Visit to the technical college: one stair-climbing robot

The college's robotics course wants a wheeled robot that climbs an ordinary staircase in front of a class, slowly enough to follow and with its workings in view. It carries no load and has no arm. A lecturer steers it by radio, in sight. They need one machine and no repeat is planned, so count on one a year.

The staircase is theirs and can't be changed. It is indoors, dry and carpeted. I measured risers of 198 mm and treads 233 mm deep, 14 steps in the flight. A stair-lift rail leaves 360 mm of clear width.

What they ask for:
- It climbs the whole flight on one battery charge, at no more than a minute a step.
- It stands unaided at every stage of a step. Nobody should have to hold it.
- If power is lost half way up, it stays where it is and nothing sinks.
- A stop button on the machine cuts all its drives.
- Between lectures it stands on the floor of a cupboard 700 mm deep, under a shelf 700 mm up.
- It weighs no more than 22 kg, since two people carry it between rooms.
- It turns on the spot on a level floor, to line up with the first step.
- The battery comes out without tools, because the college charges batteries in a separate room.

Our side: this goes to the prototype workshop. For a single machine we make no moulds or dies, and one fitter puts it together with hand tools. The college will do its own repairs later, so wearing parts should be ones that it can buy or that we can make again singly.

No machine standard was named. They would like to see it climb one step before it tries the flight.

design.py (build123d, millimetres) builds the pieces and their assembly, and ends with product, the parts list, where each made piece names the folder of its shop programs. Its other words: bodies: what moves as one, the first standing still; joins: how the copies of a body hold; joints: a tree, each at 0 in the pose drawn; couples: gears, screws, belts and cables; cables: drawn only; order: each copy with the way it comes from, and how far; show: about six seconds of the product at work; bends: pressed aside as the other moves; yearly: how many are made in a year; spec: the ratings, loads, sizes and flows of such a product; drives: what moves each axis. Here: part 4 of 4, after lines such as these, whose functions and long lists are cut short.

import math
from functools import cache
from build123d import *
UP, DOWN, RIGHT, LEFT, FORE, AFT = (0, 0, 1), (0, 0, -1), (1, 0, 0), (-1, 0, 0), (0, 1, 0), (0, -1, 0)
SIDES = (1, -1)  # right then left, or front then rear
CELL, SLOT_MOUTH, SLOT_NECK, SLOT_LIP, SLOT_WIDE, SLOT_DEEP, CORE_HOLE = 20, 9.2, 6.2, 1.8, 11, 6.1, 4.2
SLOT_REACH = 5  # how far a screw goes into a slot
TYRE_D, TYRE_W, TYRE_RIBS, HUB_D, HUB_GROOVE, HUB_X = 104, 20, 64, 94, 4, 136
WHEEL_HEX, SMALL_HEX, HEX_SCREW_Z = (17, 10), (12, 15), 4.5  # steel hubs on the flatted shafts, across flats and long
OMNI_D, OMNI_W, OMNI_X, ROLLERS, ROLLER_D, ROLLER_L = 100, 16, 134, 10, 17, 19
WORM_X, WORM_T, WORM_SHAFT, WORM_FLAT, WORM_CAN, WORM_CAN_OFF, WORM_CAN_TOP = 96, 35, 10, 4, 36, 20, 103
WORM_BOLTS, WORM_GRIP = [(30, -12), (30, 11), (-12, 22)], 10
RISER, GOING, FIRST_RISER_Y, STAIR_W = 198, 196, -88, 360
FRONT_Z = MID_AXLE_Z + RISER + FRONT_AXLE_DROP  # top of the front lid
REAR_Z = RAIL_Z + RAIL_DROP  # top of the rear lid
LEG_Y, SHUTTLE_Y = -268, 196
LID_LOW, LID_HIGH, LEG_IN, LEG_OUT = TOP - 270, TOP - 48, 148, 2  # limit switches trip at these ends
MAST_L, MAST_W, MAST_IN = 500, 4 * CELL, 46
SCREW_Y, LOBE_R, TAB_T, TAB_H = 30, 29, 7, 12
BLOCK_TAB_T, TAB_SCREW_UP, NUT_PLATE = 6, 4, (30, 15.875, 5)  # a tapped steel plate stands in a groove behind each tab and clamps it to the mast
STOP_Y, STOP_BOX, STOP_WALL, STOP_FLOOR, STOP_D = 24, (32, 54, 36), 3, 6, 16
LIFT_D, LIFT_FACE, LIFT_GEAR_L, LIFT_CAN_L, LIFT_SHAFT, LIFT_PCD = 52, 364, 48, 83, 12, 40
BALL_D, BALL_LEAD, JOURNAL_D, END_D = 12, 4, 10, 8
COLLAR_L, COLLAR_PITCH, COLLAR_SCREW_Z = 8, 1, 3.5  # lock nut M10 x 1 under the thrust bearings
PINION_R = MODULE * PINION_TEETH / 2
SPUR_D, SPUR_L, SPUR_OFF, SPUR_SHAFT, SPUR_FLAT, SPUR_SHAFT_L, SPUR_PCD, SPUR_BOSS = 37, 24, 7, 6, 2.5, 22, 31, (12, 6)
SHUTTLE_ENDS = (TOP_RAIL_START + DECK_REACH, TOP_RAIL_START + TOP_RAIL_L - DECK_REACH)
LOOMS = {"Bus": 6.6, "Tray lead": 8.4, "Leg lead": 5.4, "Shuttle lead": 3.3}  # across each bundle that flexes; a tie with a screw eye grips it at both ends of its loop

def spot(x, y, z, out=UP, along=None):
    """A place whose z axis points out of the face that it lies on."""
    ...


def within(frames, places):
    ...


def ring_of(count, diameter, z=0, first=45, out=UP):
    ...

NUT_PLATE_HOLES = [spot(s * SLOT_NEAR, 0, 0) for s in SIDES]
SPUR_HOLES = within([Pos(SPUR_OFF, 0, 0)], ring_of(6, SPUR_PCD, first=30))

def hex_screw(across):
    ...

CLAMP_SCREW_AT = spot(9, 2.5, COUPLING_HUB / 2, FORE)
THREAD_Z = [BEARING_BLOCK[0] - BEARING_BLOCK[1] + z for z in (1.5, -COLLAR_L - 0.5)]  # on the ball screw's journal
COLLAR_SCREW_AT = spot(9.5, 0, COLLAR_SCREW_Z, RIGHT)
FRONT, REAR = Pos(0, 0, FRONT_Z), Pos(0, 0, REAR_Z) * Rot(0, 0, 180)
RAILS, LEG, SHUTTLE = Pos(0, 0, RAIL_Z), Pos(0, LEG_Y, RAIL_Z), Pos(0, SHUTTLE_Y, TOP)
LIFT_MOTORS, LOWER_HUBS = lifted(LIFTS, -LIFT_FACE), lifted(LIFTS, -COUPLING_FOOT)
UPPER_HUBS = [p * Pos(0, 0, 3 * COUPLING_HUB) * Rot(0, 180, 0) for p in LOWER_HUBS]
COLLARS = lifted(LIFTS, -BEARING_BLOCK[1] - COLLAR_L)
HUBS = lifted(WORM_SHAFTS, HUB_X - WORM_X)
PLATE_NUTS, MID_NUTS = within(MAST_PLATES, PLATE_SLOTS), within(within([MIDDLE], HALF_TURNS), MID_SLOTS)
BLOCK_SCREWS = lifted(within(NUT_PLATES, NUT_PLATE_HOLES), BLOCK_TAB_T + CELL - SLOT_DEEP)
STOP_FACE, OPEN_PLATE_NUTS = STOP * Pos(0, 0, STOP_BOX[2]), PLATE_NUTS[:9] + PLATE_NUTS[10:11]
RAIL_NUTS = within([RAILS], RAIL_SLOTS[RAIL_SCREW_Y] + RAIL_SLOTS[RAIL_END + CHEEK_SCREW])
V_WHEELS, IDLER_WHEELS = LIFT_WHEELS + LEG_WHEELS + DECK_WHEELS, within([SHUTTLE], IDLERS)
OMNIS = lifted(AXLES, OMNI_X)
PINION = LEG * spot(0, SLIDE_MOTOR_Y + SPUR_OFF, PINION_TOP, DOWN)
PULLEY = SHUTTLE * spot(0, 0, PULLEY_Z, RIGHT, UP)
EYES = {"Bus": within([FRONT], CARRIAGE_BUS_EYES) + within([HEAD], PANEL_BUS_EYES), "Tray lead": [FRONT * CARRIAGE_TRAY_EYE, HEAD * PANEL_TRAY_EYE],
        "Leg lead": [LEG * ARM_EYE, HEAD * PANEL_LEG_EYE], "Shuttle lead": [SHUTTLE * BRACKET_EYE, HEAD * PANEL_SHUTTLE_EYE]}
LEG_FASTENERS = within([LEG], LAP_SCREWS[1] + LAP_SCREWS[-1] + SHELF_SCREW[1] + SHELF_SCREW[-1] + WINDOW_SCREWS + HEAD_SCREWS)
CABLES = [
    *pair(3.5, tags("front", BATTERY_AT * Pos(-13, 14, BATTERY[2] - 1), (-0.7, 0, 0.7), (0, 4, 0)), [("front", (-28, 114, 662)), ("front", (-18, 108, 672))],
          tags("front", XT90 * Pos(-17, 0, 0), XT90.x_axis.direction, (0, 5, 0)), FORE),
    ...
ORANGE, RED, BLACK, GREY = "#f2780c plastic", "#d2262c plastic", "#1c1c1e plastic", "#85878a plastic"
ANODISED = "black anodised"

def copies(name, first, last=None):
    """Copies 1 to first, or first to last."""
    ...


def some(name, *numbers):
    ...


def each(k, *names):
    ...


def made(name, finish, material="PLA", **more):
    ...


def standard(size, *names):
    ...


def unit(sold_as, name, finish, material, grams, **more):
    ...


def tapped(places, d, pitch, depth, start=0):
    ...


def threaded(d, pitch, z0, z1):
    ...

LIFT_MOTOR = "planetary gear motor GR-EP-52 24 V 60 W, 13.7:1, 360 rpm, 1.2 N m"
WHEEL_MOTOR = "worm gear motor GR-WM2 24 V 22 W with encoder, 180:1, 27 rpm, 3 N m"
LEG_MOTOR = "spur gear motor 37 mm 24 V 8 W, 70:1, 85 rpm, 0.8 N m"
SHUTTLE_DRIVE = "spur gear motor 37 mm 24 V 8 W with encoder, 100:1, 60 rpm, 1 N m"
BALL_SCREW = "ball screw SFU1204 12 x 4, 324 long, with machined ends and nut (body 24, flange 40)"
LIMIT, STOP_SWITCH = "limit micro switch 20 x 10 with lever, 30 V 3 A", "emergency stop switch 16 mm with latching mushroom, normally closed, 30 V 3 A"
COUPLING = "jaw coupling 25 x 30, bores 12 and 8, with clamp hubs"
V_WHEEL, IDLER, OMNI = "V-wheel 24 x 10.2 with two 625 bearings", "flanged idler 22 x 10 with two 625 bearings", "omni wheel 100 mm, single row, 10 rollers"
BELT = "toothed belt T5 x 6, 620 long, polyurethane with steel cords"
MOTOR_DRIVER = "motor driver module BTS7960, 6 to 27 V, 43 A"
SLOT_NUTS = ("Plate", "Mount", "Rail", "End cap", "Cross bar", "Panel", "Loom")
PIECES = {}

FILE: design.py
for entry in [
    *[made(name, ANODISED, "aluminium 6063-T6") for name in ("Mast", "Top rail", "Leg rail", "Cross bar")],
    *[made(name, ORANGE) for name in ("Mast plate", "Bearing block", "Top block", "Front carriage", "Rear carriage", "Rail cap", "Right leg side", "Left leg side", "Omni hub", "Cradle")],
    *[made(name, ORANGE, "PETG") for name in ("Motor block", "Middle mount", "Right front mount", "Left front mount", "Pinion", "End cap", "Motor shelf", "Pulley")],
    *[made(name, RED) for name in ("Lid", "Leg post", "Axle block", "Shuttle deck", "Right panel", "Left panel", "Controller carrier")],
    *[made(name, BLACK) for name in ("Battery tray", "Rack", "Window plate", "Belt clamp", "Weight bracket", "Switch bar", "Stop box")],
    made("Motor plate", BLACK, "PETG"),
    made("Wheel hub", GREY, "PETG"),
    made("Tyre", "#cf2f38 rubber", "rubber NR"),
    *[made(name, "aluminium", "aluminium 6061-T6") for name in ("Guide spacer", "Axle sleeve", "Axle ring", "Bearing spacer")],
    made("Nut plate", "zinc steel", "mild steel S235", threads=tapped(NUT_PLATE_HOLES, 5, 0.8, NUT_PLATE[2])),
    made("Shield spacer", "white plastic", "acetal (POM)"),
    made("Motor angle", "aluminium", "aluminium 5052-H32"),
    made("Shield", "green", "FR4"),
    made("Power board", "green", "FR4"),
    standard("ISO4762 M5x10", "Plate screw", "Cheek screw", "Panel screw"),
    standard("ISO7380 M5x10", "Shelf screw"),
    {"Block screw": {"bought": "ISO4762 M5x25", "finish": "blackened steel"}, "Guide bolt": {"bought": "ISO4017 M5x80", "finish": "blackened steel"}},
    standard("ISO4762 M5x70", "Front mount screw"),
    standard("ISO4762 M5x12", "Middle mount screw", "Cross bar screw"),
    standard("ISO4762 M5x16", "Stop box screw", "End cap screw"),
    standard("ISO7380 M5x16", "Rail screw"),
    standard("ISO7380 M5x8", "Loom screw"),
    standard("DIN6799 6", "Screw clip"),
    standard("ISO4762 M4x16", "Gearmotor screw"),
    standard("ISO4762 M4x30", "Motor clamp screw"),
    standard("ISO4762 M3x8", "Coupling clamp screw"),
    standard("ISO4017 M5x16", "Lift motor bolt"),
    standard("ISO7380 M5x55", "Leg wheel bolt"),
    standard("ISO7380 M5x50", "Idler bolt"),
    standard("ISO7380 M5x35", "Deck wheel bolt"),
    standard("ISO7380 M3x6", "Shuttle motor screw"),
    standard("ISO7380 M3x16", "Flange screw"),
    standard("ISO7089 M3", "Flange washer"),
    {"Flange insert": {"bought": "INSERT M3x8", "finish": "brass"}},
    standard("ISO4026 M4x4", "Collar set screw, thread lock", "Hexagon hub screw, nylon patch"),
    standard("ISO4026 M4x16", "Hub set screw, nylon patch"),  # this and the next pass through PETG, which a liquid lock would crack
    standard("ISO4026 M3x10", "Set screw, nylon patch"),
    standard("WOOD 3.5x25", "Lid screw", "Switch bar screw", "Rack screw", "Leg screw", "Belt clamp screw", "Cradle screw", "Carrier screw"),
    standard("WOOD 3.5x16", "Tray screw"),
    standard("WOOD 3.5x40", "Axle block screw"),
    standard("TAPPING 2.2x13", "Limit switch screw"),
    standard("TAPPING 2.9x8", "Power board screw", "Tie screw"),
    standard("TAPPING 2.9x9.5", "Angle screw", "Driver screw", "Controller screw"),
    standard("TAPPING 2.9x22", "Shield screw"),
    standard("ROD M8x130", "Omni axle"),
    standard("ISO4032 M4", "Hub nut"),
    standard("ISO4032 M5", "Front mount nut"),
    standard("ISO10511 M4", "Motor clamp nut"),
    standard("ISO7040 M5", "Guide lock nut", "Leg wheel lock nut", "Deck wheel lock nut", "Idler lock nut"),
    standard("ISO7040 M8", "Inner axle nut", "Outer axle nut"),
    standard("ISO7089 M5", "Leg wheel washer", "Front mount washer"),
    *[unit("washer M5, BS 4320 form C, 5.3 x 12.5 x 1", f"{name} washer", "zinc steel", "steel", 0.8) for name in ("Guide", "Leg eccentric", "Deck wheel")],
    standard("BEARING 6900", "Thrust bearing inner", "Thrust bearing outer"),
    standard("BEARING 608", "Top bearing inner", "Top bearing outer", "Axle bearing inner", "Axle bearing outer"),
    *[unit("slot nut M5 with spring ball, 20 series", f"{name} slot nut", "zinc steel", "steel", 2, threads=tapped([Pos()], 5, 0.8, SLOT_REACH, 0.6)) for name in SLOT_NUTS],
    unit(LIFT_MOTOR, "Lift motor", "black paint", "steel", 620),
    unit(LIFT_MOTOR, "Lift gearbox", "steel", "steel", 480, threads=tapped(ring_of(4, LIFT_PCD), 5, 0.8, 10)),
    unit(LIFT_MOTOR, "Lift motor shaft", "steel", "steel", 35),
    *[unit(COUPLING, name, "aluminium", "aluminium", 13, threads=tapped([CLAMP_SCREW_AT], 3, 0.5, 11, 3)) for name in ("Motor coupling hub", "Screw coupling hub")],
    unit(COUPLING, "Coupling spider", "#b81c1c plastic", "TPU", 3),
    unit(BALL_SCREW, "Ball screw", "chrome", "steel", 245, threads=threaded(JOURNAL_D, COLLAR_PITCH, *THREAD_Z)),
    unit("bearing lock nut M10 x 1, 16 square x 8", "Thrust collar", "blackened steel", "steel", 9,
         threads=tapped([Pos(0, 0, COLLAR_L)], JOURNAL_D, COLLAR_PITCH, COLLAR_L) + tapped([COLLAR_SCREW_AT], 4, 0.7, 4.5)),
    unit("steel hexagon hub 17 x 10, 10 mm D-bore", "Wheel hexagon hub", "steel", "steel", 13, threads=tapped([hex_screw(WHEEL_HEX[0])], 4, 0.7, WHEEL_HEX[0] / 2 - WORM_FLAT)),
    unit("steel hexagon hub 12 x 15, 6 mm D-bore", "Small hexagon hub", "steel", "steel", 11, threads=tapped([hex_screw(SMALL_HEX[0])], 3, 0.5, SMALL_HEX[0] / 2 - SPUR_FLAT)),
    unit("eccentric spacer 6 mm for V-wheels", "Eccentric spacer", "stainless steel", "steel", 3),
    unit(BALL_SCREW, "Ball nut", "steel", "steel", 150),
    unit(WHEEL_MOTOR, "Wheel gearmotor", "zinc steel", "zinc", 400, threads=tapped([spot(x, y, 0, DOWN) for x, y in WORM_BOLTS], 4, 0.7, 8)),
    unit(WHEEL_MOTOR, "Wheel encoder", "#27332b plastic", "FR4", 7.5),
    unit(WHEEL_MOTOR, "Wheel encoder socket", "white plastic", "PA6", 0.5),
    unit(WHEEL_MOTOR, "Wheel shaft", "steel", "steel", 27),
    unit(LEG_MOTOR, "Leg gearmotor", "brass", "steel", 195),
    unit(LEG_MOTOR, "Leg motor shaft", "steel", "steel", 7),
    unit(SHUTTLE_DRIVE, "Shuttle gearmotor", "zinc steel", "steel", 190, threads=tapped(SPUR_HOLES, 3, 0.5, 6)),
    unit(SHUTTLE_DRIVE, "Shuttle encoder", BLACK, "ABS", 12),
    unit(SHUTTLE_DRIVE, "Shuttle motor shaft", "steel", "steel", 7),
    unit(V_WHEEL, "V-wheel", BLACK, "acetal (POM)", 3),
    unit(V_WHEEL, "V-wheel bearings", "steel", "steel", 10),
    unit(IDLER, "Idler", "aluminium", "aluminium", 6),
    unit(IDLER, "Idler bearings", "steel", "steel", 10),
    unit(OMNI, "Omni wheel", "aluminium", "aluminium", 150),
    unit(OMNI, "Omni roller", "black rubber", "rubber", 5),
    unit(BELT, "Belt", "white plastic", "TPU", 7),
    unit(BELT, "Belt bight", "white plastic", "TPU", 1),
    unit("house stairs, carpeted", "Stairs", "#b5a088 paint", "plywood", 2000, prop=True),
    unit("lead diving weight, 800 g", "Ballast", "zinc steel", "lead", 800),
    unit("cable tie 2.5 x 100", "Loom band", BLACK, "PA6", 0.3, flexible=True),
    *[unit("cable tie with screw eye M3, 3 x 100", f"{name} tie", BLACK, "PA6", 0.5) for name in LOOMS],
    *[unit("cable tie 2.5 x 160", f"{name} motor tie", BLACK, "PA6", 0.4, flexible=True) for name in ("Middle", "Front", "Shuttle")],
    unit("hook-and-loop battery strap 20 x 300, rubber-lined", "Battery strap", BLACK, "PA6", 6, flexible=True),
    unit("cable tie with screw eye M5, 3 x 100", "Loom tie", BLACK, "PA6", 1),
    unit("cable tie 4.8 x 250", "Cable tie", BLACK, "PA6", 1, flexible=True),
    unit(MOTOR_DRIVER, "Driver board", "#16386e plastic", "FR4", 10),
    unit(MOTOR_DRIVER, "Driver heat sink", ANODISED, "aluminium", 35),
    unit(MOTOR_DRIVER, "Driver chips", BLACK, "bakelite", 12),
    unit(MOTOR_DRIVER, "Driver terminal", "#4fa05a plastic", "PA6", 8),
    unit("Arduino Mega 2560 controller board, 5 V", "Controller", "#14607a plastic", "FR4", 37),
    unit("USB type B plug, right angle, on its lead", "USB plug", BLACK, "PVC", 10),
    unit("USB type A plug, on its lead", "Bank plug", BLACK, "PVC", 6),
    unit("lithium polymer battery 6S 22.2 V 4 Ah with XT90 plug", "Battery", "#e8b80e plastic", "PVC", 620),  # the power board protects it; it is taken out to be charged
    unit("NTC film thermistor 10 k, on its lead", "Battery thermistor", BLACK, "PET", 0.05),
    unit("double-sided foam tape, 2 thick", "Thermistor pad", "black foam", "foam", 0.02),
    unit("USB power bank 5 V 2 A with protection", "Power bank", BLACK, "ABS", 130),
    unit(STOP_SWITCH, "Stop switch", "yellow plastic", "PA6", 9, threads=threaded(STOP_D, 1, 0, -12)),
    unit(STOP_SWITCH, "Stop button", RED, "PA6", 4),
    unit("panel nut M16 x 1", "Stop switch nut", BLACK, "PA6", 0.5, threads=tapped([Pos()], STOP_D, 1, 3)),
    unit(LIMIT, "Limit switch", BLACK, "PA6", 1.8),
    unit(LIMIT, "Limit switch lever", "stainless steel", "stainless spring steel 301", 0.3, flexible=True),
]:
    PIECES.update(entry)

WHEEL_NAMES = ("right middle wheel", "left middle wheel", "right front wheel", "left front wheel")
OMNI_NAMES, SCREW_NAMES = ("right omni wheel", "left omni wheel"), ("front screw", "rear screw")
GUIDED = ["front"] * 4 + ["rear"] * 4 + ["leg"] * 8 + ["shuttle"] * 4  # the body that carries each V-wheel
SLIDES = {"front": "front lift", "rear": "rear lift", "leg": "leg slide", "shuttle": "shuttle"}
RUNS_ON = some("Mast", 1, 2, 1, 2, 2, 1, 2, 1) + some("Leg rail", 1, 1, 1, 1, 2, 2, 2, 2) + some("Top rail", 1, 1, 2, 2)
PRESSED_BY = some("Lid", 1, 2, 2, 1) + each(1, "Rail cap", "Rear carriage") + some("V-wheel", 17, 19) + each(1, "Rack")  # what meets each limit switch


def carriage_copies(k):
    four = (4 * k - 3, 4 * k)
    return [*each(k, "Lid", "Ball nut"), *copies("Lid screw", 6 * k - 5, 6 * k), *some("Guide spacer", 2 * k - 1, 2 * k), *some("Eccentric spacer", 2 * k - 1, 2 * k),
            *(c for name in ("Flange screw", "Flange washer", "Flange insert", "V-wheel bearings", "Guide bolt", "Guide washer", "Guide lock nut") for c in copies(name, *four))]


def limit_copies(*numbers):
    return [c for k in numbers for c in (*each(k, "Limit switch", "Limit switch lever"), *some("Limit switch screw", 2 * k - 1, 2 * k))]


LEAD_TIES = [tie for name, eyes in EYES.items() for tie in copies(f"{name} tie", len(eyes))]


def tie_copies(*numbers):
    return [c for k in numbers for c in (LEAD_TIES[k - 1], f"Tie screw-{k}")]


MAST_COUNTS = {
    2: ("Mast", "Top rail", "Mast plate", "Lift motor", "Lift gearbox", "Top bearing outer", "Middle mount", "Wheel gearmotor", "Wheel encoder", "End cap", "Belt clamp", "Carrier screw",
        "Loom slot nut", "Loom tie", "Loom screw", "Wheel encoder socket", "Middle motor tie", "Switch bar", "Stop box screw"),
    3: ("Shield spacer", "Shield screw"),
    4: ("Thrust bearing outer", "Belt clamp screw", "Switch bar screw"),
    6: ("Gearmotor screw", "Nut plate", "Cradle", "Driver board", "Driver heat sink", "Driver chips", "Driver terminal"),
    8: ("Lift motor bolt", "Mount slot nut", "Middle mount screw", "End cap slot nut", "End cap screw", "Panel slot nut", "Panel screw"),
    10: ("Plate screw",),
    12: ("Plate slot nut", "Block screw", "Cradle screw", "Driver screw"),
}
# The stairs are no part of the robot: they stand still with the leg, whose wheels rest on the floor
BODIES = {
    "leg": [*each(1, "Right leg side", "Left leg side", "Window plate", "Motor plate", "Motor clamp screw", "Motor clamp nut", "Leg gearmotor", "Stairs"), *copies("Leg post", 2),
            *copies("V-wheel bearings", 9, 16), *copies("Leg wheel bolt", 8), *copies("Leg wheel lock nut", 8), *copies("Leg screw", len(LEG_FASTENERS)),
            *copies("Axle block", 2), *copies("Axle block screw", 4), *copies("Axle bearing outer", 4), *copies("Leg wheel washer", 4), *copies("Leg eccentric washer", 4),
            *copies("Eccentric spacer", 5, 8), *limit_copies(5, 6, 9), *tie_copies(7)],
    "mast": [*each(1, "Motor block", "Bearing block", "Top block", "Belt", "Right panel", "Left panel", "Controller carrier", "Controller", "Shield", "USB plug", "Loom band"),
             *each(1, "Controller screw", "Stop box", "Stop switch", "Stop button", "Stop switch nut"), *limit_copies(1, 2, 3, 4, 7, 8), *tie_copies(3, 4, 6, 8, 10),
             *(c for count, names in MAST_COUNTS.items() for name in names for c in copies(name, count))],
    "front": [*each(1, "Front carriage", "Right front mount", "Left front mount", "Battery tray", "Battery", "Power bank", "Bank plug", "Battery strap", "Battery thermistor", "Thermistor pad"),
              "Power board-1", *carriage_copies(1), *(c for name in ("screw", "washer", "nut") for c in copies("Front mount " + name, 6)), *copies("Tray screw", 4), *copies("Gearmotor screw", 7, 12),
              *(c for name in ("Power board screw", "Front motor tie") for c in copies(name, 2)), *tie_copies(1, 2, 5),
              *(c for name in ("Wheel gearmotor", "Wheel encoder", "Wheel encoder socket") for c in copies(name, 3, 4))],
    "rear": [*each(1, "Rear carriage", "Rail cap", "Rack"), *carriage_copies(2), *copies("Leg rail", 2), *copies("Rail slot nut", 4), *copies("Rail screw", 2),
             *copies("Cheek screw", 2), *copies("Rack screw", 4)],

    "shuttle": [*each(1, "Cross bar", "Motor shelf", "Motor angle", "Shuttle gearmotor", "Shuttle encoder", "Shuttle motor tie", "Belt bight"), *copies("V-wheel bearings", 17, 20),
                *(c for name in ("Deck wheel bolt", "Deck wheel washer", "Deck wheel lock nut", "Angle screw", "Shuttle motor screw", "Cable tie", "Ballast") for c in copies(name, 4)),
                *(c for name in ("Shuttle deck", "Idler bearings", "Idler bolt", "Idler lock nut", "Shelf screw", "Weight bracket") for c in copies(name, 2)),
                *copies("Eccentric spacer", 9, 12), *copies("Cross bar screw", 6), *copies("Cross bar slot nut", 8), *tie_copies(9)],
    "pinion": each(1, "Pinion", "Leg motor shaft", "Set screw, nylon patch", "Small hexagon hub"),
    "pulley": [*each(1, "Pulley", "Shuttle motor shaft"), *each(2, "Set screw, nylon patch", "Small hexagon hub")],
    **{name: [*each(k, "Lift motor shaft", "Motor coupling hub", "Coupling spider", "Screw coupling hub", "Ball screw", "Top bearing inner", "Screw clip", "Bearing spacer", "Thrust collar",
                    "Collar set screw, thread lock"),
              *some("Thrust bearing inner", k, k + 2), *some("Coupling clamp screw", k, k + 2)] for k, name in enumerate(SCREW_NAMES, 1)},
    **{name: each(k, "Wheel shaft", "Wheel hexagon hub", "Hexagon hub screw, nylon patch", "Wheel hub", "Tyre", "Hub nut", "Hub set screw, nylon patch")
       for k, name in enumerate(WHEEL_NAMES, 1)},
    **{name: [*each(k, "Omni axle", "Omni hub", "Omni wheel", "Axle sleeve", "Axle ring", "Inner axle nut", "Outer axle nut"), *some("Axle bearing inner", k, k + 2),
              *copies("Omni roller", ROLLERS * (k - 1) + 1, ROLLERS * k)] for k, name in enumerate(OMNI_NAMES, 1)},
    **{f"guide wheel {k}": [f"V-wheel-{k}"] for k in range(1, len(V_WHEELS) + 1)},
    **{f"idler {k}": [f"Idler-{k}"] for k in (1, 2)},
}


def hinge(name, on, place, axis=None):
    return {"name": name, "type": "hinge", "on": on, "moves": name, "at": list(place.position), "axis": list(axis or place.z_axis.direction)}


def slide(name, on, moves, place, axis, travel, **more):
    return {"name": name, "type": "slide", "on": on, "moves": moves, "at": list(place.position), "axis": axis, "range": travel, **more}


JOINTS = [
    slide("leg slide", "leg", "rear", LEG * Pos(0, 0, -CELL / 2), FORE, [-LEG_IN, LEG_OUT]),
    slide("rear lift", "rear", "mast", REAR * Pos(0, SCREW_Y, 0), UP, [REAR_Z - LID_HIGH, REAR_Z - LID_LOW], after={"leg slide": -LEG_IN, "front lift": LID_HIGH - FRONT_Z}),
    slide("front lift", "mast", "front", FRONT * Pos(0, SCREW_Y, 0), UP, [LID_LOW - FRONT_Z, LID_HIGH - FRONT_Z], after={"leg slide": -LEG_IN / 2}),
    slide("shuttle", "mast", "shuttle", SHUTTLE * Pos(0, 0, CELL / 2), FORE, [y - SHUTTLE_Y for y in SHUTTLE_ENDS]),
    *[hinge(name, on, p, LEFT) for name, on, p in zip(WHEEL_NAMES, ("mast", "mast", "front", "front"), HUBS)],
    *[hinge(name, "leg", p, LEFT) for name, p in zip(OMNI_NAMES, OMNIS)],
    *[hinge(name, "mast", p) for name, p in zip(SCREW_NAMES, COLLARS)],
    hinge("pinion", "leg", PINION, UP),
    hinge("pulley", "shuttle", PULLEY),
    *[hinge(f"guide wheel {k}", on, p) for k, (on, p) in enumerate(zip(GUIDED, V_WHEELS), 1)],
    *[hinge(f"idler {k}", "shuttle", p) for k, p in enumerate(IDLER_WHEELS, 1)],
]

COUPLES = [
    *[{"follows": name, "drive": lift, "ratio": -s * 360 / BALL_LEAD, "between": each(k, "Ball screw", "Ball nut"), "unit": True}
      for k, s, name, lift in zip((1, 2), SIDES, SCREW_NAMES, ("front lift", "rear lift"))],
    {"follows": "pinion", "drive": "leg slide", "ratio": math.degrees(1 / PINION_R), "between": ["Pinion-1", "Rack-1"]},
    {"follows": "pulley", "drive": "shuttle", "between": ["Pulley-1", "Belt bight-1"], "friction": True},
    *[{"follows": f"idler {k}", "drive": "shuttle", "between": [f"Idler-{k}", "Belt-1"], "friction": True} for k in (1, 2)],
    *[{"follows": f"guide wheel {k}", "drive": SLIDES[on], "between": [f"V-wheel-{k}", rail], "friction": True} for k, (on, rail) in enumerate(zip(GUIDED, RUNS_ON), 1)],
]

JOINS = [
    *[[f"Thrust bearing outer-{k}", "Bearing block-1", "press"] for k in range(1, 5)],
    *[[f"Axle bearing outer-{k}", f"Axle block-{2 - k % 2}", "press"] for k in range(1, 5)],
    *[join for k in (1, 2) for join in (
        [f"Top bearing outer-{k}", "Top block-1", "press"],
        [*each(k, "Motor coupling hub", "Lift motor shaft"), "clamp"],
        [*each(k, "Screw coupling hub", "Ball screw"), "clamp"],
        *([tie, host, "tie"] for tie in some("Cable tie", 2 * k - 1, 2 * k) for host in (*some("Ballast", k, k + 2), f"Weight bracket-{k}")))],
    *[[*each(k, "Tyre", "Wheel hub"), "press"] for k in range(1, 5)],  # stretched over the rim until its bead lies in the groove
    *[[f"Flange insert-{k + 1}", f"Lid-{k // 4 + 1}", "press"] for k in range(8)],  # the inserts are pressed in hot
    ["Motor plate-1", "Leg gearmotor-1", "clamp"],
    ["Battery-1", "Battery tray-1", "rests"],
    ["Power bank-1", "Battery tray-1", "rests"],
    *[["Battery strap-1", f"{name}-1", "tie"] for name in ("Battery", "Power bank", "Battery tray")],
    *[["Thermistor pad-1", f"Battery {name}-1", "glue"] for name in ("tray", "thermistor")],
    *[[tie, host, "tie"] for tie, host in zip(copies("Middle motor tie", 2) + copies("Front motor tie", 2) + copies("Shuttle motor tie", 1), copies("Wheel gearmotor", 4) + copies("Shuttle gearmotor", 1))],
    ["USB plug-1", "Controller-1", "press"],  # both plugs are held by their sockets' springs
    ["Bank plug-1", "Power bank-1", "press"],
]


def put(names, way=None, travel=30, **more):
    return {"put": [names] if isinstance(names, str) else names, **({"from": way, "travel": travel} if way else {}), **more}


def group(name, steps, way, travel):
    return [{"group": name, "steps": steps}, put("@" + name, way, travel)]


def screwed(name, places, travel, first=1):
    """Fasteners go in along their own axes; those that look one way go in together."""
    ways = {}
    for k, p in enumerate(places, first):
        ways.setdefault(tuple(round(v) for v in p.z_axis.direction), []).append(f"{name}-{k}")
    return [put(names, way, travel) for way, names in ways.items()]


def against(way):
    return tuple(-v for v in way)


def v_wheel_step(k, way, travel):
    return put(each(k, "V-wheel", "V-wheel bearings"), way, travel)


def limit_steps(numbers, out):
    return [*[put(each(k, "Limit switch", "Limit switch lever"), out, 10) for k in numbers], put([c for k in numbers for c in some("Limit switch screw", 2 * k - 1, 2 * k)], out, 15)]


def tie_steps(numbers, out):
    return [put(tie_copies(*numbers)[first::2], out, 15) for first in (0, 1)]


def block_steps(k, name, way=UP):
    """A block with its nut plates."""
    return [put(name + "-1"), put(some("Nut plate", 2 * k - 1, 2 * k), way, 18)]


def switch_bar_steps(k, way):
    return [*group(f"switch bar {k}", [put(f"Switch bar-{k}"), *limit_steps((2 * k - 1, 2 * k), RIGHT)], way, 20), put(some("Switch bar screw", 2 * k - 1, 2 * k), way)]


def screw_steps(k):
    """A ball screw with its carriage's lid."""
    four = (4 * k - 3, 4 * k)
    return group(f"screw {k}", [put(each(k, "Ball screw", "Ball nut")), *group(f"lid {k}", [put(f"Lid-{k}"), put(copies("Flange insert", *four), DOWN, 10)], UP, 280),
                                put(copies("Flange washer", *four), DOWN, 10), put(copies("Flange screw", *four), DOWN, 20)], UP, 40)


def carriage_steps(k, name, out):
    four, nuts = range(4 * k - 3, 4 * k + 1), [put(copies("Front mount nut", 6), AFT, 40)] if k == 1 else []
    return group(name.lower(), [
        put(name + "-1"), *nuts, put(some("Guide spacer", 2 * k - 1, 2 * k) + some("Eccentric spacer", 2 * k - 1, 2 * k), against(out), 10), *[v_wheel_step(n, against(out), 15) for n in four],
        put(some("Guide bolt", *four), against(out), 85), put(some("Guide washer", *four), out), put(some("Guide lock nut", *four), out)], DOWN, MAST_L)


def gearmotor_steps(k, mount, out):
    return [put(mount), put(each(k, "Wheel gearmotor", "Wheel encoder", "Wheel encoder socket", "Wheel shaft"), out), put(copies("Gearmotor screw", 3 * k - 2, 3 * k), against(out), 60)]


def wheel_steps(k, out):
    radial = list(HUBS[k - 1].x_axis.direction)
    return [put(f"Wheel hexagon hub-{k}", out, 22), put(f"Hexagon hub screw, nylon patch-{k}", radial, 8),
            *group(f"hub {k}", [put(f"Wheel hub-{k}"), put(f"Hub nut-{k}", out, 16), put(f"Hub set screw, nylon patch-{k}", radial, 45)], out, 25), put(f"Tyre-{k}", out, 25)]


def bearing(name, k, way, travel=10):
    return put(each(k, f"{name} bearing inner", f"{name} bearing outer"), way, travel)


def leg_side_steps(k, side, out):
    four, inward = range(4 * k - 3, 4 * k + 1), against(out)
    return [
        put(f"Leg post-{k}"), *limit_steps((5, 6) if k == 2 else [9], inward), put(some("Eccentric spacer", 2 * k + 3, 2 * k + 4), out, 10),
        put([c for n in (2 * k - 1, 2 * k) for c in each(n, "Leg wheel washer", "Leg eccentric washer")], inward, 10),
        put(some("Leg wheel bolt", *four), inward, 60), *[v_wheel_step(n + 8, out, 30) for n in four], put(some("Leg wheel lock nut", *four), out, 20),
        put(f"{side} leg side-1", out), put(copies("Leg screw", 3 * k - 2, 3 * k), out),
        *group(f"axle block {k}", [put(f"Axle block-{k}"), bearing("Axle", k, inward), put(f"Axle sleeve-{k}", out, 60), bearing("Axle", k + 2, out)], DOWN, 45),
        put(some("Axle block screw", 2 * k - 1, 2 * k), DOWN, 65), put(f"Leg screw-{6 + k}", UP),
        put(f"Omni axle-{k}", out, 130), put(f"Axle ring-{k}", inward, 15), put(f"Inner axle nut-{k}", inward, 15), put(f"Omni hub-{k}", out, 55),
        put([f"Omni wheel-{k}", *copies("Omni roller", ROLLERS * (k - 1) + 1, ROLLERS * k)], out), put(f"Outer axle nut-{k}", out, 15)]


def panel_steps(k, side, out):
    three = range(3 * k - 2, 3 * k + 1)
    return [put(f"{side} panel-1", out), put(copies("Panel screw", 4 * k - 3, 4 * k), out, 45), *tie_steps((3, 10) if k == 1 else (4, 6, 8), out),
            *[put(f"Cradle-{n}", out) for n in three], put(copies("Cradle screw", 6 * k - 5, 6 * k), out, 50),
            *[put(each(n, "Driver board", "Driver heat sink", "Driver chips", "Driver terminal"), out) for n in three], put(copies("Driver screw", 6 * k - 5, 6 * k), out)]


BOTH, ENDWAYS = ((1, "Right", RIGHT), (2, "Left", LEFT)), ((1, "Front", FORE), (2, "Rear", AFT))
ORDER = [
    put("Mast-1"), put(copies("Panel slot nut", 4), UP, 330), *group("motor block", block_steps(1, "Motor block", DOWN), LEFT, 30), put(some("Block screw", 1, 2), RIGHT, 30),
    *group("left mast", [put("Mast-2"), put(copies("Panel slot nut", 5, 8), UP, 330)], LEFT, 30), put(some("Block screw", 3, 4), LEFT, 30),
    *[put(each(k, "Lift motor", "Lift gearbox", "Lift motor shaft"), DOWN, 170) for k in (1, 2)], put(copies("Lift motor bolt", 8), UP, 20),
    put(copies("Motor coupling hub", 2), UP, 20), *screwed("Coupling clamp screw", within(LOWER_HUBS, [CLAMP_SCREW_AT]), 15), put(copies("Coupling spider", 2), UP, 15),
    *group("screws", [
        *block_steps(2, "Bearing block"), bearing("Thrust", 1, UP), bearing("Thrust", 2, UP), put(copies("Bearing spacer", 2), DOWN, 12),
        bearing("Thrust", 3, DOWN), bearing("Thrust", 4, DOWN), *switch_bar_steps(1, UP), *screw_steps(1), *screw_steps(2),
        put(copies("Thrust collar", 2), DOWN, 25), *screwed("Collar set screw, thread lock", within(COLLARS, [spot(0, 0, 0, RIGHT)]), 10), put(copies("Screw coupling hub", 2), DOWN, 15),
        *screwed("Coupling clamp screw", within(UPPER_HUBS, [CLAMP_SCREW_AT]), 15, 3)], UP, 345),
    *screwed("Block screw", BLOCK_SCREWS[4:8], 30, 5),
    *[step for k, end, out in ENDWAYS for step in carriage_steps(k, end + " carriage", out)],
    put(copies("Lid screw", 12), UP), *tie_steps((1, 2, 5), FORE),
    *group("top block", [*block_steps(3, "Top block"), bearing("Top", 1, UP), bearing("Top", 2, UP), *switch_bar_steps(2, DOWN)], UP, 55), *screwed("Block screw", BLOCK_SCREWS[8:], 30, 9),
    put("Screw clip-1", LEFT, 12), put("Screw clip-2", RIGHT, 12), put(copies("Loom slot nut", 2), UP, 20),
    put(copies("Mount slot nut", 8), DOWN, 60),
    *[step for k, side, out in BOTH for step in group(side.lower() + " middle drive", gearmotor_steps(k, f"Middle mount-{k}", out), out, 30)],
    *screwed("Middle mount screw", MID_NUTS, 13),
    *[step for k, side, out in BOTH for step in group(side.lower() + " front drive", gearmotor_steps(k + 2, side + " front mount-1", out), DOWN, 20)],
    put(copies("Front mount washer", 6), DOWN, 10), put(copies("Front mount screw", 6), DOWN, 75),
    *[step for k in range(1, 5) for step in wheel_steps(k, RIGHT if k % 2 else LEFT)],
    *group("tray", [put("Battery tray-1"), put("Thermistor pad-1", FORE, 8), put("Battery thermistor-1", FORE, 8), put("Battery strap-1", in_place="threaded")], FORE, 30),
    put(copies("Tray screw", 4), FORE, 90),
    put("Power board-1", UP, 70), put(copies("Power board screw", 2), UP, 70), put("Power bank-1", UP, 70), put("Bank plug-1", UP, 15), put("Battery-1", UP, 70),
    *[step for k in (1, 2) for step in group(f"leg rail {k}", [put(f"Leg rail-{k}"), put(f"Rail slot nut-{k}", FORE, 15), put(f"Rail slot nut-{k + 2}", AFT, 25)], AFT, 45)],
    *screwed("Rail screw", RAIL_NUTS[:2], 20), put("Rack-1", AFT), put(copies("Rack screw", 2), AFT),
    *group("leg", [*leg_side_steps(*BOTH[0]), put("Window plate-1", AFT), put(copies("Leg screw", 9, 13), AFT),
                   *group("left leg", leg_side_steps(*BOTH[1]), LEFT, 40), put(copies("Leg screw", 14, 18), AFT)], AFT, 100),
    *group("leg drive", [
        put("Motor plate-1"), *tie_steps([7], UP), put(each(1, "Leg gearmotor", "Leg motor shaft"), UP, 55), put("Motor clamp screw-1", LEFT, 35), put("Motor clamp nut-1", RIGHT, 12),
        *group("pinion", [put("Pinion-1"), put("Small hexagon hub-1", UP, 18), put("Set screw, nylon patch-1", RIGHT, 15)], DOWN, 25)], UP, 55),
    put(copies("Leg screw", 19, 22), UP), put("Rail cap-1", AFT), *screwed("Cheek screw", RAIL_NUTS[2:], 15), put(copies("Rack screw", 3, 4), AFT),
    put(some("Plate slot nut", 3, 4, 5, 6, 9, 10, 11, 12), UP, 60), put(copies("Top rail", 2), UP),
    put(some("Plate slot nut", 1, 2, 7, 8), AFT, 240), put("Mast plate-1", RIGHT), put("Mast plate-2", LEFT), *screwed("Plate screw", OPEN_PLATE_NUTS, 15),
    *group("stop", [put("Stop box-1"), put(each(1, "Stop switch", "Stop button"), LEFT, 35), put("Stop switch nut-1", RIGHT, 35)], LEFT, 20), put(copies("Stop box screw", 2), LEFT, 50),
    *group("shuttle", [
        put("Cross bar-1"), put(copies("Cross bar slot nut", 8), LEFT, 220), put("Shuttle deck-1", DOWN), put("Shuttle deck-2", DOWN), put(copies("Cross bar screw", 4), DOWN, 15),
        *[put(each(k, "Idler", "Idler bearings"), UP) for k in (1, 2)], put(copies("Idler bolt", 2), RIGHT, 60), put(copies("Idler lock nut", 2), LEFT, 15),
        put(copies("Eccentric spacer", 9, 12), DOWN, 10), *[v_wheel_step(k, DOWN, 15) for k in range(17, 21)], put(copies("Deck wheel bolt", 4), DOWN, 35),
        put(copies("Deck wheel washer", 4), UP, 12), put(copies("Deck wheel lock nut", 4), UP, 12),
        put("Motor shelf-1", UP), put(copies("Shelf screw", 2), UP, 20), put("Motor angle-1", UP), put(copies("Angle screw", 4), UP, 15),
        put(each(1, "Shuttle gearmotor", "Shuttle encoder", "Shuttle motor shaft"), LEFT), put(copies("Shuttle motor screw", 4), RIGHT, 10),
        *group("pulley", [put("Pulley-1"), put("Small hexagon hub-2", LEFT, 18), put("Set screw, nylon patch-2", UP, 20)], RIGHT, 25),
        *group("right bracket", [put("Weight bracket-1"), *tie_steps([9], LEFT)], RIGHT, 30), put("Weight bracket-2", LEFT), put(copies("Cross bar screw", 5, 6), DOWN, 15),
        put("Ballast-1", RIGHT), put("Ballast-2", LEFT), put("Ballast-3", RIGHT), put("Ballast-4", LEFT), put(copies("Cable tie", 4), in_place="tied")], FORE, 110),
    put(copies("End cap slot nut", 4), FORE, 40), put(copies("End cap slot nut", 5, 8), AFT, 40),
    *[step for k, end, out in ENDWAYS for step in group(end.lower() + " cap", [put(f"End cap-{k}"), *limit_steps([k + 6], UP)], out, 45)], put(copies("End cap screw", 8), DOWN, 20),
    put(["Belt-1", "Belt bight-1"], in_place="threaded"), put(copies("Belt clamp", 2), UP), put(copies("Belt clamp screw", 4), UP),
    *[step for side in BOTH for step in panel_steps(*side)],
    put("Controller carrier-1", LEFT), put(copies("Carrier screw", 2), LEFT), put("Controller-1", LEFT), put("Controller screw-1", LEFT),
    put(copies("Shield spacer", 3), LEFT), put("Shield-1", LEFT), put(copies("Shield screw", 3), LEFT), put("USB plug-1", AFT, 15),
    put(copies("Loom tie", 2), AFT), put(copies("Loom screw", 2), AFT),
    put(["Loom band-1", "Shuttle motor tie-1", *(c for name in ("Middle motor tie", "Front motor tie") for c in copies(name, 2))], in_place="tied"),
    put("Stairs-1", DOWN, 400),  # the finished robot is set down on them
]

CLEAR = 4  # how far a wheel is lifted over a tread


def stance(seconds, back, mast, front, weight):
    """The mast so far back and down, the front wheels at that height over the first tread, the ballast at that place on its rails."""
    wheels = {name: math.degrees(-back / (TYRE_D / 2)) for name in WHEEL_NAMES}
    return {"move": {"leg slide": -back, "rear lift": mast, "front lift": front - RISER - mast, "shuttle": weight - SHUTTLE_Y, **wheels}, "seconds": seconds}


HALF = LEG_IN / 2
SHOW = [
    stance(0.6, 0, 0, RISER, -140), stance(0.5, HALF, 0, RISER + CLEAR, -140), stance(0.5, HALF, 0, 0, -140), stance(0.4, LEG_IN, 0, 0, -20), stance(0.6, LEG_IN, -RISER, 0, -20),
    stance(1.1, LEG_IN, 0, 0, -20), stance(0.6, HALF, 0, 0, -140), stance(0.9, HALF, 0, RISER + CLEAR, -140), stance(0.6, 0, 0, RISER, -140), stance(0.9, 0, 0, RISER, SHUTTLE_Y),
]

product = {
    "name": "Stair-climbing robot",
    "yearly": 1,
    "pieces": PIECES,
    "bodies": BODIES,
    "joins": JOINS,
    "joints": JOINTS,
    "couples": COUPLES,
    "bends": [[f"Limit switch lever-{k}", piece] for k, piece in enumerate(PRESSED_BY, 1)],
    "drives": [
        # The lifts' gearmotors and screws could give 1,700 N; their rating is what the current limit allows.
        {"joint": "front lift", "by": each(1, "Lift gearbox", "Lift motor shaft"), "rated": 200, "peak": 400, "speed": 24},
        {"joint": "rear lift", "by": each(2, "Lift gearbox", "Lift motor shaft"), "rated": 200, "peak": 400, "speed": 24},
        {"joint": "leg slide", "by": each(1, "Leg gearmotor", "Leg motor shaft"), "rated": 40, "peak": 80, "speed": 145},
        {"joint": "shuttle", "by": each(1, "Shuttle gearmotor", "Shuttle motor shaft"), "rated": 40, "peak": 80, "speed": 100},
        *[{"joint": name, "by": each(k, "Wheel gearmotor", "Wheel shaft"), "rated": 3, "peak": 7, "speed": 162} for k, name in enumerate(WHEEL_NAMES, 1)],
    ],
    "cables": CABLES,
    "order": ORDER,
    "show": SHOW,
    "spec": {"grams": 17600 + 2000, "volts": 22.2},
}
